Hobby pilots who fly long distances by onboard camera build their own aircraft from bought motors, boards and batteries. They need a bare quadcopter frame for 7-inch propellers, cheap enough for a first long-range build. The pilot steers by the picture, so the propellers must stay out of it. Crashes are normal: damage at one corner should cost one cheap piece, changed in the field with hand tools. The aircraft lands in damp grass and dust. Receiver antennas sit close to the structure, which must not shade them or short a chafed wire. It travels flat in a backpack.

| Item | Target or limit |
|---|---|
| Volume | 3,000 a year |
| Cost to make, with fasteners | €15 at most |
| Bare mass | 160 g at most |
| Overall size | 350 × 260 × 45 mm at most |
| Propellers | four, 177.8 mm across, tips at least 12 mm apart |
| Thrust | 20 N from each motor |
| Sideways knock at a motor | 20 N |
| Payload | 1.25 kg, including a 0.7 kg battery that presses with 40 N in a pull-out |
| Motors | four M3 screws on a 16 to 19 mm circle; case up to 34 mm across; 62 g with propeller |
| Control boards | M3 on a 30.5 or 20 mm square; stack 15 mm high with its nuts |
| Video transmitter | M3 on a 20 mm square |
| Camera | 19 mm wide and high, M2 side screws; body reaches 7 mm ahead of the screws and 10 mm behind; lens 12 mm across, ending 12 to 17 mm ahead |
| Camera tilt | 0 to 40° upward |
| View free of propellers, in plan | at least 80° wide |

---

## What the loads come to

Payload and frame weigh about 1.4 kg, so a hover takes 3.4 N a motor. Full thrust is 80 N in all, or 57 m/s². At that rate the 0.7 kg battery presses with 40 N. The hard case is 20 N at the end of a long arm. The sideways knock matters at the arm's root, where bolts sit close together.

## Keeping propellers out of the picture

Propellers of 177.8 mm with 12 mm between tips need motors at least 190 mm apart. I use a 320 mm motor diagonal and swing the front arms outward.

| Choice | Option | Result |
|---|---|---|
| Layout | Symmetrical X, 320 mm diagonal | about 43° of clear view; loses |
| | Front arms swept out to 26.5° from the cross axis | about 95° of clear view; chosen |
| Arms | One-piece cross | uses a 0.07 m² blank, and one crash scraps it; loses |
| | Four separate arms | about 0.02 m² in all, replaced singly; chosen |
| Sheet | Carbon-epoxy | far stiffer, but conducts, shades antennas and strains the cost; loses |
| | Phenolic laminate | cheap, insulating and easy to rout, but soft; chosen |

The motors stand at x = ±141, y = -78 mm in front and ±114.6, 114.6 mm behind. Side neighbours are 194 mm apart, which leaves 16 mm between tips. The rear pair has 51 mm and the front pair 104 mm.

## Why phenolic, and what it costs in stiffness

At an assumed €400 per m², carbon for the arms alone would take about €8 of the €15. Phenolic leaves most of that money for routing and screws. It also lets radio through and cannot short a chafed wire.

The price is stiffness. At an assumed 8 GPa, an arm averaging 9.5 mm wide and 6 mm thick rises 20 × 135³ / (3 × 8,000 × 171) = 12 mm at full thrust. In a hover it rises 2 mm. Sheet of 8 mm would bring 12 mm down to about 5, for some 20 g more. I keep 6 mm for range. The outlines also suit carbon sheet, should a dearer, stiffer frame be wanted.

## An arm that is equally stressed where it works hardest

Each arm is 140.5 mm from outer bolt to motor. It is 12.4 mm wide at the bolt and narrows to about 8 mm. At the clamp's edge, 20 N × 135 mm on an 11.9 × 6 mm section gives 38 MPa. The taper holds the stress near that for the next 20 mm. I allow phenolic 50 MPa; 5 mm sheet would reach 54 MPa. Under the clamp, the outer bolt's hole leaves 9.2 mm of width. That would see up to 51 MPa if the plates took none of the moment, so their share must be worked out.

The motor pad has a 7 mm centre hole and four radial slots for the 16 to 19 mm circles. Two lobes at 45° to the beam reach 17.9 mm from the axis, past the 17 mm radius of the motor case, and guard it there. Head-on, the case stands out by about 2 mm; the pad must reach further there if such a blow is to spare the motor.

Front and rear arms differ only in the 18.5° bend at the root. The front arm has no top or bottom, so one piece turned over serves both sides.

## Holding four roots in a small square

The arm bolts also sit on the two board squares, 30.5 and 20 mm. This saves separate board mounts but leaves each arm's bolts only 7.4 mm apart. A sideways 20 N makes 2.8 N·m at the root. At 0.8 N·m of tightening each bolt clamps with about 1,330 N. Two friction faces at 0.2 then hold 530 N × 7.4 mm = 3.9 N·m.

For harder knocks each root ends in a wedge, keyed in a cross-shaped spacer with 0.1 mm of play a side. The wedge reaches 15 mm behind the outer bolt, about twice the bolt pitch.

A 2.5 mm plate below and a 4 mm plate above clamp the roots. The lower runs forward as the camera floor, the upper backward as the transmitter deck. Two full-length plates would add mass where nothing needs it. Eight press nuts in the upper plate take the bolts. Their flanges press the laminate at 1,330 N / 10.4 mm² = 128 MPa.

The upper plate is thick for the sake of its front ears. At 2 mm I estimate that they would reach 50 MPa at 23 N a motor and crack near 46 N, before an arm snaps at 53 N, and cost the pilot the plate that carries the boards. The two plates share an arm's moment roughly as the cube of their thickness t, so stress in the upper one goes as t / (t³ + 2.5³). By that sum 3 mm would crack near 55 N, too close to the arm, and 4 mm near 77 N, for about 7 g more than 2 mm.

The outer bolts are 30 mm long and stand 16 mm above their nuts as studs for the boards. For 20 mm boards, long and short bolts change places.

## Battery deck and camera bay

The top plate stands on eight standoffs: 30 mm ones from the lower plate and 20 mm ones from the middle plate. The longest gap between rows is 77 mm. If the whole 40 N spreads over that gap, it makes 385 N·mm on about 23 mm of net width, or 25 MPa.

Two camera plates stand 19.2 mm apart, with tabs in both decks. Their shoulders are 0.1 mm taller than the standoffs, so the top screws pinch them. About the rearmost hole, the camera body's front corner swings at √(7² + 9.5²) = 11.8 mm. It meets the nose standoffs only at 12.2 mm. The rear corner swings at 13.8 mm and the next standoffs start at 14 mm. A notch in the top plate lets the lens rise.

## Routing 3,000 kits a year

Moulding tools would spread poorly over this volume, and routing needs none.

| Pieces | Material | Process |
|---|---|---|
| Four arms, spacer | phenolic laminate, 6 mm | routed |
| Bottom plate | phenolic laminate, 2.5 mm | routed |
| Middle plate | phenolic laminate, 4 mm | routed |
| Top and two camera plates | phenolic laminate, 2 mm | routed |
| Four long and four short standoffs | aluminium 6061-T6, anodised | bought |
| Eight M3 press nuts | steel, zinc plated | bought |
| 24 ISO 7380 M3 screws, 10, 14 and 30 mm | blackened steel | bought |

Every routed piece is flat and cut right through. Most inside corners have at least 0.8 mm radius, for a 1.5 mm cutter. The top plate's X windows have 0.6 mm and need a 1 mm cutter. Tab slots have relieved corners so that square tabs seat.

## Wires

The frame has no drive or cable of its own. Phase wires run along the arms into the open sides. The battery lead drops through a window in the top plate. The antenna leaves by a notch in the tail, beside four tie holes.

## Assembly and a broken arm

1. Lay the bottom plate in a nest with a 6.9 mm centre pin; screw on the long standoffs.
2. Add the spacer and the arms, each pad on its own pin.
3. Lower the middle plate, already fitted with nuts and short standoffs.
4. Start all eight arm bolts from below, then tighten them crosswise.
5. Stand the camera plates in their slots, then fit the top plate and its eight screws.

To change an arm, unscrew its motor, take the board nut off that corner's stud, remove the arm's two bolts and ease the other six. The wedge then draws out along its diagonal. The other arms stay in place.

## Check against the brief

| Target | Verdict |
|---|---|
| 3,000 a year | to be tested: no dedicated moulds, but router time is still open |
| €15 | not costed: sheet, routing and fasteners must be priced before release; phenolic, flat routing and shared bolts serve it |
| 160 g | met: booked at 151 g; the pieces sum to about 134 g, to be weighed |
| 350 × 260 × 45 mm | met: about 317 × 228 × 37.8 mm, so it lies flat in a backpack |
| Tips 12 mm apart | met at rest, 16 mm at the closest pair; at full thrust the soft arms lean the motors inward and may use up the margin, to be tested; if they do, the arms need 8 mm sheet, and the middle plate must be thicker too, as such arms would snap only near 94 N |
| 20 N thrust | arms 38 MPa against 50 at the clamp's edge, but up to 51 at the bolt hole, where the root may have to be wider; clamp plates to be tested |
| 20 N sideways | beam met, about 23 MPa against 50; freshly tightened bolts hold 3.9 N·m against 2.8, but how far the laminate settles under the nuts is to be tested |
| Payload, 40 N battery | top plate 25 MPa against 50; the overhung decks below it to be tested |
| Motors | met: slots fit 16 to 19 mm circles |
| Boards | met: both squares; 18.5 mm of height above the press nuts for a 15 mm stack |
| Transmitter | met: 20 mm square on the tail deck |
| Camera, 40° tilt | to be tested: on the rearmost hole, one screw a side, the body clears the standoffs by only 0.3 mm, which play in slots and holes can use up; the standoffs behind it must then move back |
| 80° view | met: about 95° at full tilt |
| Antennas, chafed wires | met for plates and arms, which insulate; wires must still be kept off the screws and posts |
| One-corner repair | to be tested: an arm changes with hand tools, two bolts out and six eased, and by my estimate it snaps at 53 N, before the middle plate cracks near 77 N |
| Damp and dust | to be tested; uncoated edges take up water and blackened screws rust, so edges need sealing and screws of zinc-plated or stainless steel |

Most weak spots come from saving cost, and all stay open:

- An arm with its 62 g motor and propeller rings near 25 Hz, too low for a sharp flight tune. Unless test flights show that it holds steady, the arms must be thicker, and the middle plate with them, so that an arm still snaps first.
- At full thrust the pad tilts about 8°; 8 mm sheet would cut that to about 3°.
- At an assumed breaking stress of 100 MPa, an arm snaps at about 53 N, or at 39 N through the bolt hole if the plates take none of the moment, so hard crashes will break arms.
- That an arm snaps before the clamp plates crack rests on my estimate alone. That I cannot trade away: before release, breaking tests must show that the arm goes first.
- Beside the camera slots' corner reliefs, 1.2 mm of plate remains; if it cracks in the breaking tests, the nose must be wider.

design.py (build123d, millimetres) builds the pieces and their assembly, and ends with product, the parts list, where each made piece names the folder of its shop programs. Its other words: bodies: what moves as one, the first standing still; joins: how the copies of a body hold; joints: a tree, each at 0 in the pose drawn; order: each copy with the way it comes from, and how far; show: about six seconds of the product at work; carries: the load of its use; yearly: how many are made in a year; spec: the ratings, loads, sizes and flows of such a product; tools: tool points with their payload; tolerances: datums, sizes and fits that matter, by piece.

FILE: design.py
"""7-inch deadcat FPV quadcopter frame: four arms clamped between two plates, and a top plate on eight standoffs.

The nose points to -y. The origin lies on the floor under the middle of the board stack.
"""
from math import cos, hypot, radians, sin, tan

from build123d import *


# ---- Sheet and standoffs
# All ten flat pieces are solid fibre laminate, routed right through from sheet of four thicknesses and left uncoated.
CARBON = "3K twill carbon-epoxy laminate"
LAMINATE = "phenolic laminate"
BOTTOM_T = 2.5
ARM_T = 6  # arms and spacer come from one sheet
MIDDLE_T = 4  # so that an arm snaps before the middle plate's front ears crack
PLATE_T = 2  # top and camera plates
LONG_STANDOFF = 30
SHORT_STANDOFF = LONG_STANDOFF - ARM_T - MIDDLE_T
STANDOFF_D, STANDOFF_CHAMFER = 5, 0.2  # stock round M3 standoffs
THREAD_DEPTH = 9  # from each end of a standoff
CORNER_R, TIP_R = 0.8, 0.5  # inside corners for a 1.5 mm cutter, and the tightest outside corners
ROOT_PLAY = 0.1  # on each flank of an arm's wedge; the arm floats on its bolts until they are tight
TAB_PLAY = 0.25  # of a camera plate's tabs in their slots; the sheet runs up to 0.15 over
CHEEK_PINCH = 0.1  # a camera plate's shoulders are this much taller than the standoffs, so the top screws clamp it

# ---- ISO 7380 button screws, and knurled press nuts for laminate
# The screws take medium thread lock and 0.8 N m, or 0.6 in the standoffs
M3, M3_PITCH, M3_CLEAR = 3, 0.5, 3.2
M3_CORE = M3 - M3_PITCH
HEAD_D, HEAD_H, HEAD_RIM, HEAD_FLAT, HEAD_CROWN = 5.7, 1.65, 0.25, 2.5, 2.8
SOCKET_AF, SOCKET_DEPTH, SCREW_TIP = 2, 1.1, 0.35
STANDOFF_SCREW, INNER_BOLT = 10, 14  # lengths
OUTER_BOLT = 30  # stands 16 above its nut as a stud for the boards, which come with their grommets and nuts
NUT_D, NUT_H, NUT_CHAMFER = 5.56, 1.5, 0.3
NUT_SEAT, NUT_SHANK = 4.2, 1.5  # the seat's mouth stays square, so that the whole flange bears
NUT_GRIP = 0.04

# ---- Hole patterns
STACK_OUTER, STACK_INNER = 30.5, 20  # standard board squares, shared by the arm bolts; for 20 mm boards the long and short bolts change places
CENTRE_HOLE = 7
NOSE_POST, FRONT_POST, REAR_POST, TAIL_POST = (11.25, -74.5), (10, -44), (9.5, 33), (9.5, 77.5)

# ---- Arm: x runs along the beam from the outer bolt; corners are (x, y, radius)
ARM_LENGTH = 140.5  # outer bolt to motor
DIAGONAL = 45  # all four roots lie on the diagonals of the board patterns
REAR_ANGLE, FRONT_ANGLE = DIAGONAL, -26.5  # of the beams on the +x side, from +x
FRONT_BEND = -DIAGONAL - FRONT_ANGLE
ROOT_HALF = 6.2
KNEE_R = 8  # between wedge and beam
WAIST = (50, 3.9, 1600)
WEDGE_APEX, WEDGE_ANGLE, WEDGE_R = 2.3, 22, 2.4  # from the stack's middle, half angle, tip
BOLT_RADIUS = hypot(STACK_OUTER, STACK_OUTER) / 2
BOLT_PITCH = BOLT_RADIUS - hypot(STACK_INNER, STACK_INNER) / 2

# ---- Motor pad, about the motor's axis
SHAFT_HOLE = 7
MOTOR_CIRCLES = (16, 19)  # the standard M3 bolt circles of 22 to 28 mm outrunners
PAD_FLARE = [(-20, 4.2, 25), (-6, 14.6, 2)]
LOBE_ANGLE, LOBE_HALF, NOTCH_R = 45, 4.5, 5
LOBE_START, LOBE_END, LOBE_TIP = 2.4, 17, 18.4
LOBE_CORNER_R, LOBE_TIP_R = 1.5, 10

# ---- Arm spacer
SPACER_SIZE = 29
SPACER_SLIT, SLIT_START = 3, 10

# ---- Clamp plates; corners are (x, y, radius) on the +x side
CLAMP_W, CLAMP_L, EAR_R = 33, 30, 5.7
CLAMP_CORNER_R = 4  # a wide root, where an arm's moment passes from its ear into the plate
EAR_FLAT, EAR_CORNER_R = 18.8, 3  # the middle plate's ears end in flats, just outside the top plate's edge
SHOULDER_R, SLOT_W = 20, 1.8
TAIL_HALF, NOSE_HALF = 13.2, 13.7
DECK_Y, DECK_HOLE, DECK_BOSS_R, DECK_BLEND_R = 56, 3.8, 4.8, 2.5  # a second 20 mm square, for the video transmitter
DECK_NOTCH_Y, DECK_NOTCH_R = 75, 2
NOSE_EAR = [(14.7, -77.7, 3.3), (14.7, -73.2, 4), (NOSE_HALF, -71.3, 4)]
NOSE_Y = -78.6
CHIN_NOTCH = (5.8, -75.6, 1.5)

# ---- Top plate; corners as above
TOP_SHOULDERS = [(NOSE_HALF, -29, SHOULDER_R), (17.8, -21.3, 5), (17.8, 21, 5), (TAIL_HALF, 29.8, SHOULDER_R)]
TAIL_CORNER, TAIL_Y = (TAIL_HALF, 81, 3.5), 82
LENS_NOTCH = (7, -65.5, 4)
ANTENNA_NOTCH_R, ANTENNA_NOTCH_Y = 3.6, 73
TIE_HOLE, TIE_X, TIE_YS = 2, 5.6, (76.7, 79.6)
STRAP_SLOTS = [(12.1, -19.3, 16.8), (8.6, 45.2, 67.3)]  # x, from y, to y
LEAD_WINDOW = [(3.3, 41, 2), (2.1, 66.7, 1.9)]
CAMERA_WINDOW_Y, CAMERA_WINDOW = -50.3, (8.8, 6.2, 2)

# ---- X windows: y of the front edge, the crossing and the rear edge; the bars' angle from y; the half width at the front and the rear edge
TOP_CROSSES = [(-37.7, -27.5, -16, 27, 2.9, 6.7), (-7.5, -0.3, 6.9, 38, 5.8, 5.8), (15.2, 22, 28.7, 42, 6.6, 3.4)]
DECK_CROSS = (45.7, DECK_Y, 66.3, 28, 4.2, 4.2)
CHIN_CROSS = (-68.4, -57.3, -46.2, 27, 4, 4)
# The bars' width; the radius of the end openings at their points and at their bases; that of the side openings
TOP_BARS = (1.9, 0.6, 0.6, 0.6)
DECK_BARS = (0.9, 1.3, 1.8, CORNER_R)
CHIN_BARS = (1.5, CORNER_R, 1.8, CORNER_R)

# ---- Camera plate: x forward from the middle of its tabs, y up from the bottom plate
CAMERA_Y, CAMERA_GAP = -59.5, 19.2  # its screws draw the plates onto a standard 19 mm micro camera before the top plate is tightened
TAB_SLOT = 10
CHEEK_HALF, CHEEK_BROW, CHEEK_STEP = 11.2, 12.2, (6.5, 8)
M2_CLEAR = 2.2
CAMERA_HOLES = [(4, 20), (7, 20), (4, 17), (1, 15)]  # about the last, a camera tilts 45 degrees clear of nose standoffs and top plate
TILT_R, TILT_ARC = 6, 45  # up to 25 degrees of tilt, one with two screws a side may take the first hole and this arc slot
CHEEK_BOSS, CHEEK_BOSS_R = (5, 17.3), 6.6
CHEEK_WINDOWS = [[(-9.6, 3.3), (7.2, 3.3), (7.2, 13), (0.1, 13)], [(-8.5, 10), (-3.4, 15.5), (-8.5, 21)], [(-9.6, 27), (-0.8, 18.2), (9.4, 27)]]

# ---- Levels; the frame stands on the heads of its lower screws
BOTTOM_Z = HEAD_H
ARM_Z = BOTTOM_Z + BOTTOM_T
MIDDLE_Z = ARM_Z + ARM_T
DECK_Z = MIDDLE_Z + MIDDLE_T
TOP_Z = ARM_Z + LONG_STANDOFF
CAMERA_X = (CAMERA_GAP + PLATE_T) / 2


def pairs(*points):
    """Each point, and its image on the other side of the frame."""
    return [(side * x, y) for x, y in points for side in (1, -1)]


def square(size, y=0):
    return pairs((size / 2, y - size / 2), (size / 2, y + size / 2))


def turned(corners, angle, shift=0):
    """Corners turned about the origin, then moved along x."""
    c, s = cos(radians(angle)), sin(radians(angle))
    return [(x * c - y * s + shift, x * s + y * c, r) for x, y, r in corners]


def with_left_side(corners):
    return corners + [(-x, y, r) for x, y, r in reversed(corners) if x]


def with_lower_side(corners):
    return [(x, -y, r) for x, y, r in reversed(corners) if y] + corners


def rounded(corners):
    """A sketch through corners (x, y, radius), counter-clockwise."""
    with BuildSketch() as sketch:
        Polygon(*[(x, y) for x, y, _ in corners], align=None)
        for x, y, radius in corners:
            if radius:
                fillet(sketch.vertices().sort_by_distance((x, y, 0))[0], radius)
    return sketch.sketch


def x_window(front, crossing, rear, angle, front_half, rear_half, bar, point_r, base_r, side_r):
    """Four three-cornered openings that leave two crossed bars."""
    slope, taper = tan(radians(angle)), (rear_half - front_half) / (rear - front)
    along, across = bar / 2 / sin(radians(angle)), bar / 2 / cos(radians(angle))
    room = front_half + taper * (crossing - front) - across
    ahead, behind = room / (slope + taper), room / (slope - taper)
    side = [(across, crossing, side_r), (across + slope * ahead, crossing - ahead, side_r), (across + slope * behind, crossing + behind, side_r)]
    with BuildSketch() as sketch:
        add(rounded(side))
        mirror(about=Plane.YZ)
        add(rounded(with_left_side([(slope * (crossing - along - front), front, base_r), (0, crossing - along, point_r)])))
        add(rounded(with_left_side([(0, crossing + along, point_r), (slope * (rear - crossing - along), rear, base_r)])))
    return sketch.sketch


def tab_slots():
    """Two slots for the camera plates, relieved at the corners for the tabs' square edges."""
    with BuildSketch() as sketch:
        for x, y in pairs((CAMERA_X, CAMERA_Y)):
            with Locations((x, y)):
                Rectangle(PLATE_T + TAB_PLAY, TAB_SLOT)
                with GridLocations(PLATE_T + TAB_PLAY, TAB_SLOT - 2 * CORNER_R, 2, 2):
                    Circle(CORNER_R)
    return sketch.sketch


def clamp_outline(deck, half, way):
    """The four-eared clamp over the arm roots, blended into a deck of that half width on the side way of y."""
    with BuildSketch() as sketch:
        Rectangle(CLAMP_W, CLAMP_L)
        for angle in (DIAGONAL, -DIAGONAL):
            SlotCenterToCenter(2 * BOLT_RADIUS, 2 * EAR_R, rotation=angle)
        fillet([v for v in sketch.vertices() if abs(v.X) < CLAMP_W / 2 + 0.01 and abs(v.Y) < CLAMP_L / 2 + 0.01], CLAMP_CORNER_R)
        add(deck)
        for side in (1, -1):
            fillet(sketch.vertices().sort_by_distance((side * half, way * (STACK_OUTER / 2 + EAR_R), 0))[0], SHOULDER_R)
    return sketch.sketch


def arm_outline(bend):
    """Wedge root, waisted beam and motor pad; the root is turned by bend about the outer bolt."""
    apex = WEDGE_APEX - BOLT_RADIUS
    wedge = with_lower_side([(apex, 0, WEDGE_R), (apex + ROOT_HALF / tan(radians(WEDGE_ANGLE)), ROOT_HALF, KNEE_R)])
    knee = ROOT_HALF * tan(radians(bend / 2))
    lobe = [(LOBE_START, LOBE_HALF, NOTCH_R), (LOBE_END, LOBE_HALF, LOBE_CORNER_R), (LOBE_TIP, 0, LOBE_TIP_R), (LOBE_END, -LOBE_HALF, LOBE_CORNER_R)]
    fork = (ARM_LENGTH + LOBE_HALF / sin(radians(LOBE_ANGLE)), 0, NOTCH_R)
    edge = [WAIST, *turned(PAD_FLARE, 0, ARM_LENGTH), *turned(lobe, LOBE_ANGLE, ARM_LENGTH), fork]
    return rounded([(knee, -ROOT_HALF, KNEE_R), *with_lower_side(edge[::-1]), (-knee, ROOT_HALF, KNEE_R), *turned(wedge[::-1], bend)])


def inner_bolt(bend):
    """Where the inner bolt passes through an arm."""
    return turned([(-BOLT_PITCH, 0, 0)], bend)[0][:2]


def make_arm(bend):
    """A flat, solid beam of the sheet's full thickness."""
    with BuildPart() as arm:
        extrude(arm_outline(bend), ARM_T)
        with Locations((0, 0), inner_bolt(bend)):
            Hole(M3_CLEAR / 2)
        with Locations((ARM_LENGTH, 0)):
            Hole(SHAFT_HOLE / 2)
        with BuildSketch() as slots:
            with Locations((ARM_LENGTH, 0)), PolarLocations(sum(MOTOR_CIRCLES) / 4, 4, LOBE_ANGLE):
                SlotCenterToCenter((MOTOR_CIRCLES[1] - MOTOR_CIRCLES[0]) / 2, M3_CLEAR)
        extrude(slots.sketch, ARM_T, mode=Mode.SUBTRACT)
    return arm.part


def make_rear_arm():
    return make_arm(0)


def make_front_arm():
    """One piece for both sides: it is turned over for the -x side."""
    return make_arm(FRONT_BEND)


def make_arm_spacer():
    """A cross whose four pockets key the arms' wedges."""
    apex = WEDGE_APEX - ROOT_PLAY / sin(radians(WEDGE_ANGLE))
    pocket = rounded([(apex, 0, WEDGE_R + ROOT_PLAY), *with_lower_side([(apex + SPACER_SIZE, SPACER_SIZE * tan(radians(WEDGE_ANGLE)), 0)])])
    with BuildPart() as spacer:
        with BuildSketch() as cross:
            Rectangle(SPACER_SIZE, SPACER_SIZE)
            with PolarLocations(0, 4, DIAGONAL):
                add(pocket, mode=Mode.SUBTRACT)
            with PolarLocations(SPACER_SIZE / 2, 4):
                SlotOverall(SPACER_SIZE - 2 * SLIT_START, SPACER_SLIT, mode=Mode.SUBTRACT)
            fillet([v for v in cross.vertices() if max(abs(v.X), abs(v.Y)) > SPACER_SIZE / 2 - 0.01], TIP_R)
        extrude(cross.sketch, ARM_T)
        Hole(CENTRE_HOLE / 2)
    return spacer.part


def make_bottom_plate():
    """Lower clamp and camera floor."""
    nose = rounded(with_left_side([CHIN_NOTCH, (CHIN_NOTCH[0], NOSE_Y, CORNER_R), *NOSE_EAR, (NOSE_HALF, 0, 0)]))
    with BuildPart() as plate:
        extrude(clamp_outline(nose, NOSE_HALF, -1), BOTTOM_T)  # its round ears lie under the arms
        extrude(x_window(*CHIN_CROSS, *CHIN_BARS), BOTTOM_T, mode=Mode.SUBTRACT)
        extrude(tab_slots(), BOTTOM_T, mode=Mode.SUBTRACT)
        Hole(CENTRE_HOLE / 2)
        with Locations(*square(STACK_OUTER), *square(STACK_INNER), *pairs(FRONT_POST, NOSE_POST)):
            Hole(M3_CLEAR / 2)
    return plate.part


def make_middle_plate():
    """Upper clamp and tail deck; it carries the press nuts."""
    post_x, post_y = TAIL_POST
    ear = TAIL_HALF - post_x
    tail = rounded(with_left_side([(TAIL_HALF, 0, 0), (TAIL_HALF, post_y, 0), (post_x - ear, post_y, 0), (post_x - ear, DECK_NOTCH_Y, DECK_NOTCH_R)]))
    with BuildPart() as plate:
        with BuildSketch() as outline:
            add(clamp_outline(tail, TAIL_HALF, 1))  # its edge runs unbroken between the front ears, where the front arms' moments meet
            Rectangle(2 * EAR_FLAT, 2 * TAIL_Y, mode=Mode.INTERSECT)
            fillet([v for v in outline.vertices() if abs(abs(v.X) - EAR_FLAT) < 0.01], EAR_CORNER_R)
            with Locations(*pairs(TAIL_POST)):
                Circle(ear)
            with Locations(*square(STACK_INNER, DECK_Y)):
                Circle(DECK_BOSS_R)
            fillet([v for v in outline.vertices() if abs(abs(v.X) - TAIL_HALF) < 0.01 and abs(v.Y - DECK_Y) < STACK_INNER / 2 + DECK_BOSS_R], DECK_BLEND_R)
        extrude(outline.sketch, MIDDLE_T)
        extrude(x_window(*DECK_CROSS, *DECK_BARS), MIDDLE_T, mode=Mode.SUBTRACT)
        Hole(CENTRE_HOLE / 2)
        with Locations(*pairs(REAR_POST, TAIL_POST)):
            Hole(M3_CLEAR / 2)
        with Locations(*square(STACK_INNER, DECK_Y)):
            Hole(DECK_HOLE / 2)
        with Locations(*square(STACK_OUTER), *square(STACK_INNER)):
            Hole(NUT_SEAT / 2)
    return plate.part


def make_top_plate():
    """Battery deck, with strap slots, a notch for the lens and one for the antenna."""
    edge = [LENS_NOTCH, (LENS_NOTCH[0], NOSE_Y, CORNER_R), *NOSE_EAR, *TOP_SHOULDERS, TAIL_CORNER, (ANTENNA_NOTCH_R, TAIL_Y, CORNER_R), (ANTENNA_NOTCH_R, ANTENNA_NOTCH_Y + ANTENNA_NOTCH_R, 0)]
    with BuildPart() as plate:
        extrude(rounded(with_left_side(edge)), PLATE_T)
        with Locations((0, ANTENNA_NOTCH_Y + ANTENNA_NOTCH_R)):
            Hole(ANTENNA_NOTCH_R)
        with BuildSketch() as windows:
            for cross in TOP_CROSSES:
                add(x_window(*cross, *TOP_BARS))
            for x, start, end in STRAP_SLOTS:
                with Locations(*pairs((x, (start + end) / 2))):
                    SlotOverall(end - start, SLOT_W, rotation=90)
            with Locations((0, CAMERA_WINDOW_Y)):
                RectangleRounded(*CAMERA_WINDOW)
            add(rounded(with_left_side(LEAD_WINDOW)))
            add(tab_slots())
        extrude(windows.sketch, PLATE_T, mode=Mode.SUBTRACT)
        with Locations(*pairs(NOSE_POST, FRONT_POST, REAR_POST, TAIL_POST)):
            Hole(M3_CLEAR / 2)
        with Locations(*pairs(*[(TIE_X, y) for y in TIE_YS])):
            Hole(TIE_HOLE / 2)
    return plate.part


def make_camera_plate():
    """A trussed cheek, placed by a tab in the bottom plate and one in the top plate, and pinched between the two."""
    height, tab = LONG_STANDOFF + CHEEK_PINCH, TAB_SLOT - TAB_PLAY
    edge = [(-CHEEK_HALF, 0, TIP_R), (CHEEK_HALF, 0, TIP_R), (CHEEK_HALF, CHEEK_STEP[0], CORNER_R),
            (CHEEK_BROW, CHEEK_STEP[1], CORNER_R), (CHEEK_BROW, height, TIP_R), (-CHEEK_HALF, height, TIP_R)]
    with BuildPart() as plate:
        with BuildSketch() as outline:
            add(rounded(edge))
            with Locations((0, height / 2)):
                RectangleRounded(tab, height + 2 * PLATE_T, TIP_R)
                with GridLocations(tab + 2 * CORNER_R, height, 2, 2):
                    Circle(CORNER_R, mode=Mode.SUBTRACT)
        extrude(outline.sketch, PLATE_T)
        with BuildSketch() as windows:
            for corners in CHEEK_WINDOWS:
                Polygon(*corners, align=None)
            with Locations(CHEEK_BOSS):
                Circle(CHEEK_BOSS_R, mode=Mode.SUBTRACT)
            fillet(windows.vertices(), CORNER_R)
            SlotArc(Edge.make_circle(TILT_R, Plane(CAMERA_HOLES[0]), 270, 270 + TILT_ARC), M2_CLEAR)
        extrude(windows.sketch, PLATE_T, mode=Mode.SUBTRACT)
        with Locations(*CAMERA_HOLES):
            Hole(M2_CLEAR / 2)
    return plate.part


def make_standoff(length):
    """Round, drilled through and tapped M3 from both ends."""
    with BuildPart() as post:
        Cylinder(STANDOFF_D / 2, length, align=(Align.CENTER, Align.CENTER, Align.MIN))
        chamfer(post.edges().filter_by(GeomType.CIRCLE), STANDOFF_CHAMFER)
        Hole(M3_CORE / 2)
        with Locations(Pos(0, 0, length), Rot(180, 0, 0)):
            CounterSinkHole(M3 / 2, M3_CLEAR / 2, THREAD_DEPTH, 90)
    return post.part


def make_long_standoff():
    return make_standoff(LONG_STANDOFF)


def make_short_standoff():
    return make_standoff(SHORT_STANDOFF)


def make_screw(length):
    """ISO 7380 M3."""
    with BuildPart() as screw:
        with BuildSketch(Plane.XZ) as profile:
            with BuildLine():
                Polyline((HEAD_FLAT / 2, HEAD_H), (0, HEAD_H), (0, -length), (M3 / 2 - SCREW_TIP, -length), (M3 / 2, SCREW_TIP - length), (M3 / 2, 0), (HEAD_D / 2, 0), (HEAD_D / 2, HEAD_RIM))
                RadiusArc((HEAD_D / 2, HEAD_RIM), (HEAD_FLAT / 2, HEAD_H), -HEAD_CROWN)
            make_face()
        revolve(profile.sketch, Axis.Z)
        with BuildSketch(Plane.XY.offset(HEAD_H)) as socket:
            RegularPolygon(SOCKET_AF / 2, 6, major_radius=False)
        extrude(socket.sketch, -SOCKET_DEPTH, mode=Mode.SUBTRACT)
    return screw.part


def make_press_nut():
    """Its flange stands on z = 0; the knurled shank bites into the plate below."""
    with BuildPart() as nut:
        Cylinder(NUT_D / 2, NUT_H, align=(Align.CENTER, Align.CENTER, Align.MIN))
        Cylinder((NUT_SEAT + NUT_GRIP) / 2, NUT_SHANK, align=(Align.CENTER, Align.CENTER, Align.MAX))
        chamfer([nut.edges().sort_by(Axis.Z)[k] for k in (0, -1)], NUT_CHAMFER)
        Hole(M3 / 2)
    return nut.part


def motor(angle):
    """Where the motor of the +x arm at that angle stands."""
    return STACK_OUTER / 2 + ARM_LENGTH * cos(radians(angle)), STACK_OUTER / 2 * (1 if angle > 0 else -1) + ARM_LENGTH * sin(radians(angle))


if __name__ == "__main__":
    front_arm, rear_arm, camera_plate = make_front_arm(), make_rear_arm(), make_camera_plate()
    long_standoff, short_standoff, nut = make_long_standoff(), make_short_standoff(), make_press_nut()
    screw, short_bolt, long_bolt = make_screw(STANDOFF_SCREW), make_screw(INNER_BOLT), make_screw(OUTER_BOLT)
    nose_posts, tail_posts, bolt = pairs(NOSE_POST, FRONT_POST), pairs(REAR_POST, TAIL_POST), STACK_OUTER / 2
    turned_over = Rot(180, 0, 0)
    assembly = Compound(children=[
        Pos(0, 0, BOTTOM_Z) * make_bottom_plate(),  # Bottom plate-1
        Pos(0, 0, ARM_Z) * make_arm_spacer(),  # Arm spacer-1
        Pos(bolt, -bolt, ARM_Z) * Rot(0, 0, FRONT_ANGLE) * front_arm,  # Front arm-1
        Pos(-bolt, -bolt, MIDDLE_Z) * Rot(0, 0, 180 - FRONT_ANGLE) * turned_over * front_arm,  # Front arm-2
        Pos(bolt, bolt, ARM_Z) * Rot(0, 0, REAR_ANGLE) * rear_arm,  # Rear arm-1
        Pos(-bolt, bolt, ARM_Z) * Rot(0, 0, 180 - REAR_ANGLE) * rear_arm,  # Rear arm-2
        Pos(0, 0, MIDDLE_Z) * make_middle_plate(),  # Middle plate-1
        *[Pos(x, y, DECK_Z) * nut for x, y in square(STACK_OUTER) + square(STACK_INNER)],  # Press nut
        *[Pos(x, y, BOTTOM_Z) * turned_over * long_bolt for x, y in square(STACK_OUTER)],  # Outer arm bolt, thread lock
        *[Pos(x, y, BOTTOM_Z) * turned_over * short_bolt for x, y in square(STACK_INNER)],  # Inner arm bolt, thread lock
        *[Pos(x, y, ARM_Z) * long_standoff for x, y in nose_posts],  # Long standoff
        *[Pos(x, y, DECK_Z) * short_standoff for x, y in tail_posts],  # Short standoff
        *[Pos(side * CAMERA_X + PLATE_T / 2, CAMERA_Y, ARM_Z - CHEEK_PINCH / 2) * Rot(0, 0, -90) * Rot(90, 0, 0) * camera_plate for side in (1, -1)],  # Camera plate
        Pos(0, 0, TOP_Z) * make_top_plate(),  # Top plate-1
        *[Pos(x, y, BOTTOM_Z) * turned_over * screw for x, y in nose_posts],  # Standoff screw, thread lock
        *[Pos(x, y, MIDDLE_Z) * turned_over * screw for x, y in tail_posts],  # Standoff screw, thread lock
        *[Pos(x, y, TOP_Z + PLATE_T) * screw for x, y in nose_posts + tail_posts],  # Standoff screw, thread lock
    ])


def copies(name, first, last):
    return [f"{name}-{k}" for k in range(first, last + 1)]


def routed(folder):
    return {"folder": folder, "material": LAMINATE, "finish": "#38383a plastic"}


def standoff(length, grams):
    ends = [(0, THREAD_DEPTH), (length, length - THREAD_DEPTH)]
    return {"bought": f"round aluminium standoff {STANDOFF_D} x {length}, M3 female both ends", "material": "aluminium 6061-T6", "finish": "#161618 anodised", "grams": grams,
            "threads": [{"male": False, "d": M3, "pitch": M3_PITCH, "from": [0, 0, a], "to": [0, 0, b]} for a, b in ends]}


def button_screw(length):
    return {"bought": f"ISO7380 M3x{length}", "finish": "blackened steel"}


UP, DOWN = [0, 0, 1], [0, 0, -1]
ARMS = ["Front arm-1", "Front arm-2", "Rear arm-1", "Rear arm-2"]
SHOULDER_X = (TAB_SLOT / 2 + CHEEK_HALF) / 2  # where a camera plate's height is gauged
THRUST = 20  # newtons from each 2807 motor with a 7-inch propeller at full throttle
PAYLOAD = 1.25
BATTERY_NEWTONS = 40  # a 0.7 kg pack in a pull-out at full thrust

# The frame is sold bare. It has no joint, drive or cable of its own: it gives the builder's motors,
# boards, camera and battery their places.
product = {
    "name": "7-inch FPV quadcopter frame",
    "yearly": 3000,
    "pieces": {
        "Bottom plate": routed("bottom_plate"),
        "Middle plate": routed("middle_plate"),
        "Top plate": routed("top_plate"),
        "Front arm": routed("front_arm"),
        "Rear arm": routed("rear_arm"),
        "Arm spacer": routed("arm_spacer"),
        "Camera plate": routed("camera_plate"),
        "Long standoff": standoff(LONG_STANDOFF, 1.1),
        "Short standoff": standoff(SHORT_STANDOFF, 0.7),
        "Press nut": {"bought": "knurled press nut M3", "material": "steel", "finish": "zinc steel", "grams": 0.3,
                      "threads": [{"male": False, "d": M3, "pitch": M3_PITCH, "from": [0, 0, NUT_H], "to": [0, 0, -NUT_SHANK]}]},
        "Outer arm bolt, thread lock": button_screw(OUTER_BOLT),
        "Inner arm bolt, thread lock": button_screw(INNER_BOLT),
        "Standoff screw, thread lock": button_screw(STANDOFF_SCREW),
    },
    "bodies": {"frame": ["Bottom plate-1"]},
    "joins": [[nut, "Middle plate-1", "press"] for nut in copies("Press nut", 1, 8)],
    "joints": [],
    # The frame is built in a nest that is open under the screws. One 6.9 mm pin passes through the centre holes of
    # bottom plate, spacer and middle plate, four more take the motor pads, and its rests keep nose and tail in line.
    # The arm bolts stay half a turn loose until all eight are in, and are then tightened crosswise.
    "order": [
        {"put": ["Bottom plate-1"]},
        {"put": copies("Long standoff", 1, 4), "from": UP, "travel": 10},
        {"put": copies("Standoff screw, thread lock", 1, 4), "from": DOWN, "travel": 15},
        {"put": ["Arm spacer-1"], "from": UP, "travel": 35},
        *[{"put": [arm], "from": UP, "travel": 35} for arm in ARMS],
        {"group": "tail deck", "steps": [
            {"put": ["Middle plate-1"]},
            {"put": copies("Press nut", 1, 8), "from": UP, "travel": 10},
            {"put": copies("Short standoff", 1, 4), "from": UP, "travel": 10},
            {"put": copies("Standoff screw, thread lock", 5, 8), "from": DOWN, "travel": 15}]},
        {"put": ["@tail deck"], "from": UP, "travel": 35},
        {"put": copies("Inner arm bolt, thread lock", 1, 4), "from": DOWN, "travel": INNER_BOLT + 5},
        {"put": copies("Outer arm bolt, thread lock", 1, 4), "from": DOWN, "travel": OUTER_BOLT + 5},
        {"put": copies("Camera plate", 1, 2), "from": UP, "travel": 35},
        {"put": ["Top plate-1"], "from": UP, "travel": 15},
        {"put": copies("Standoff screw, thread lock", 9, 16), "from": UP, "travel": 15},
    ],
    "show": [{"move": {}, "seconds": 6}],
    "tools": [{"on": "Top plate-1", "at": [0, 0, TOP_Z + PLATE_T], "payload_kg": PAYLOAD}],
    "carries": [{"on": ["Top plate-1"], "newtons": BATTERY_NEWTONS}],
    "tolerances": {"Camera plate": {"general": "ISO 2768-mK", "datums": [[SHOULDER_X, 0, PLATE_T / 2]],
                                    "features": [{"at": [SHOULDER_X, LONG_STANDOFF + CHEEK_PINCH, PLATE_T / 2], "place": CHEEK_PINCH / 2}]}},
    "spec": {
        "grams": 151,
        "size": [318, 227, 37.8],
        "use": "outdoor",
        "mates": [["Middle plate-1", f"holes {STACK_OUTER}"], ["Middle plate-1", f"holes {STACK_INNER}"]],
        "loads": [{"on": arm, "newtons": THRUST, "way": UP, "at": [x, y, MIDDLE_Z]}
                  for arm, (x, y) in zip(ARMS, pairs(motor(FRONT_ANGLE), motor(REAR_ANGLE)))],
    },
}
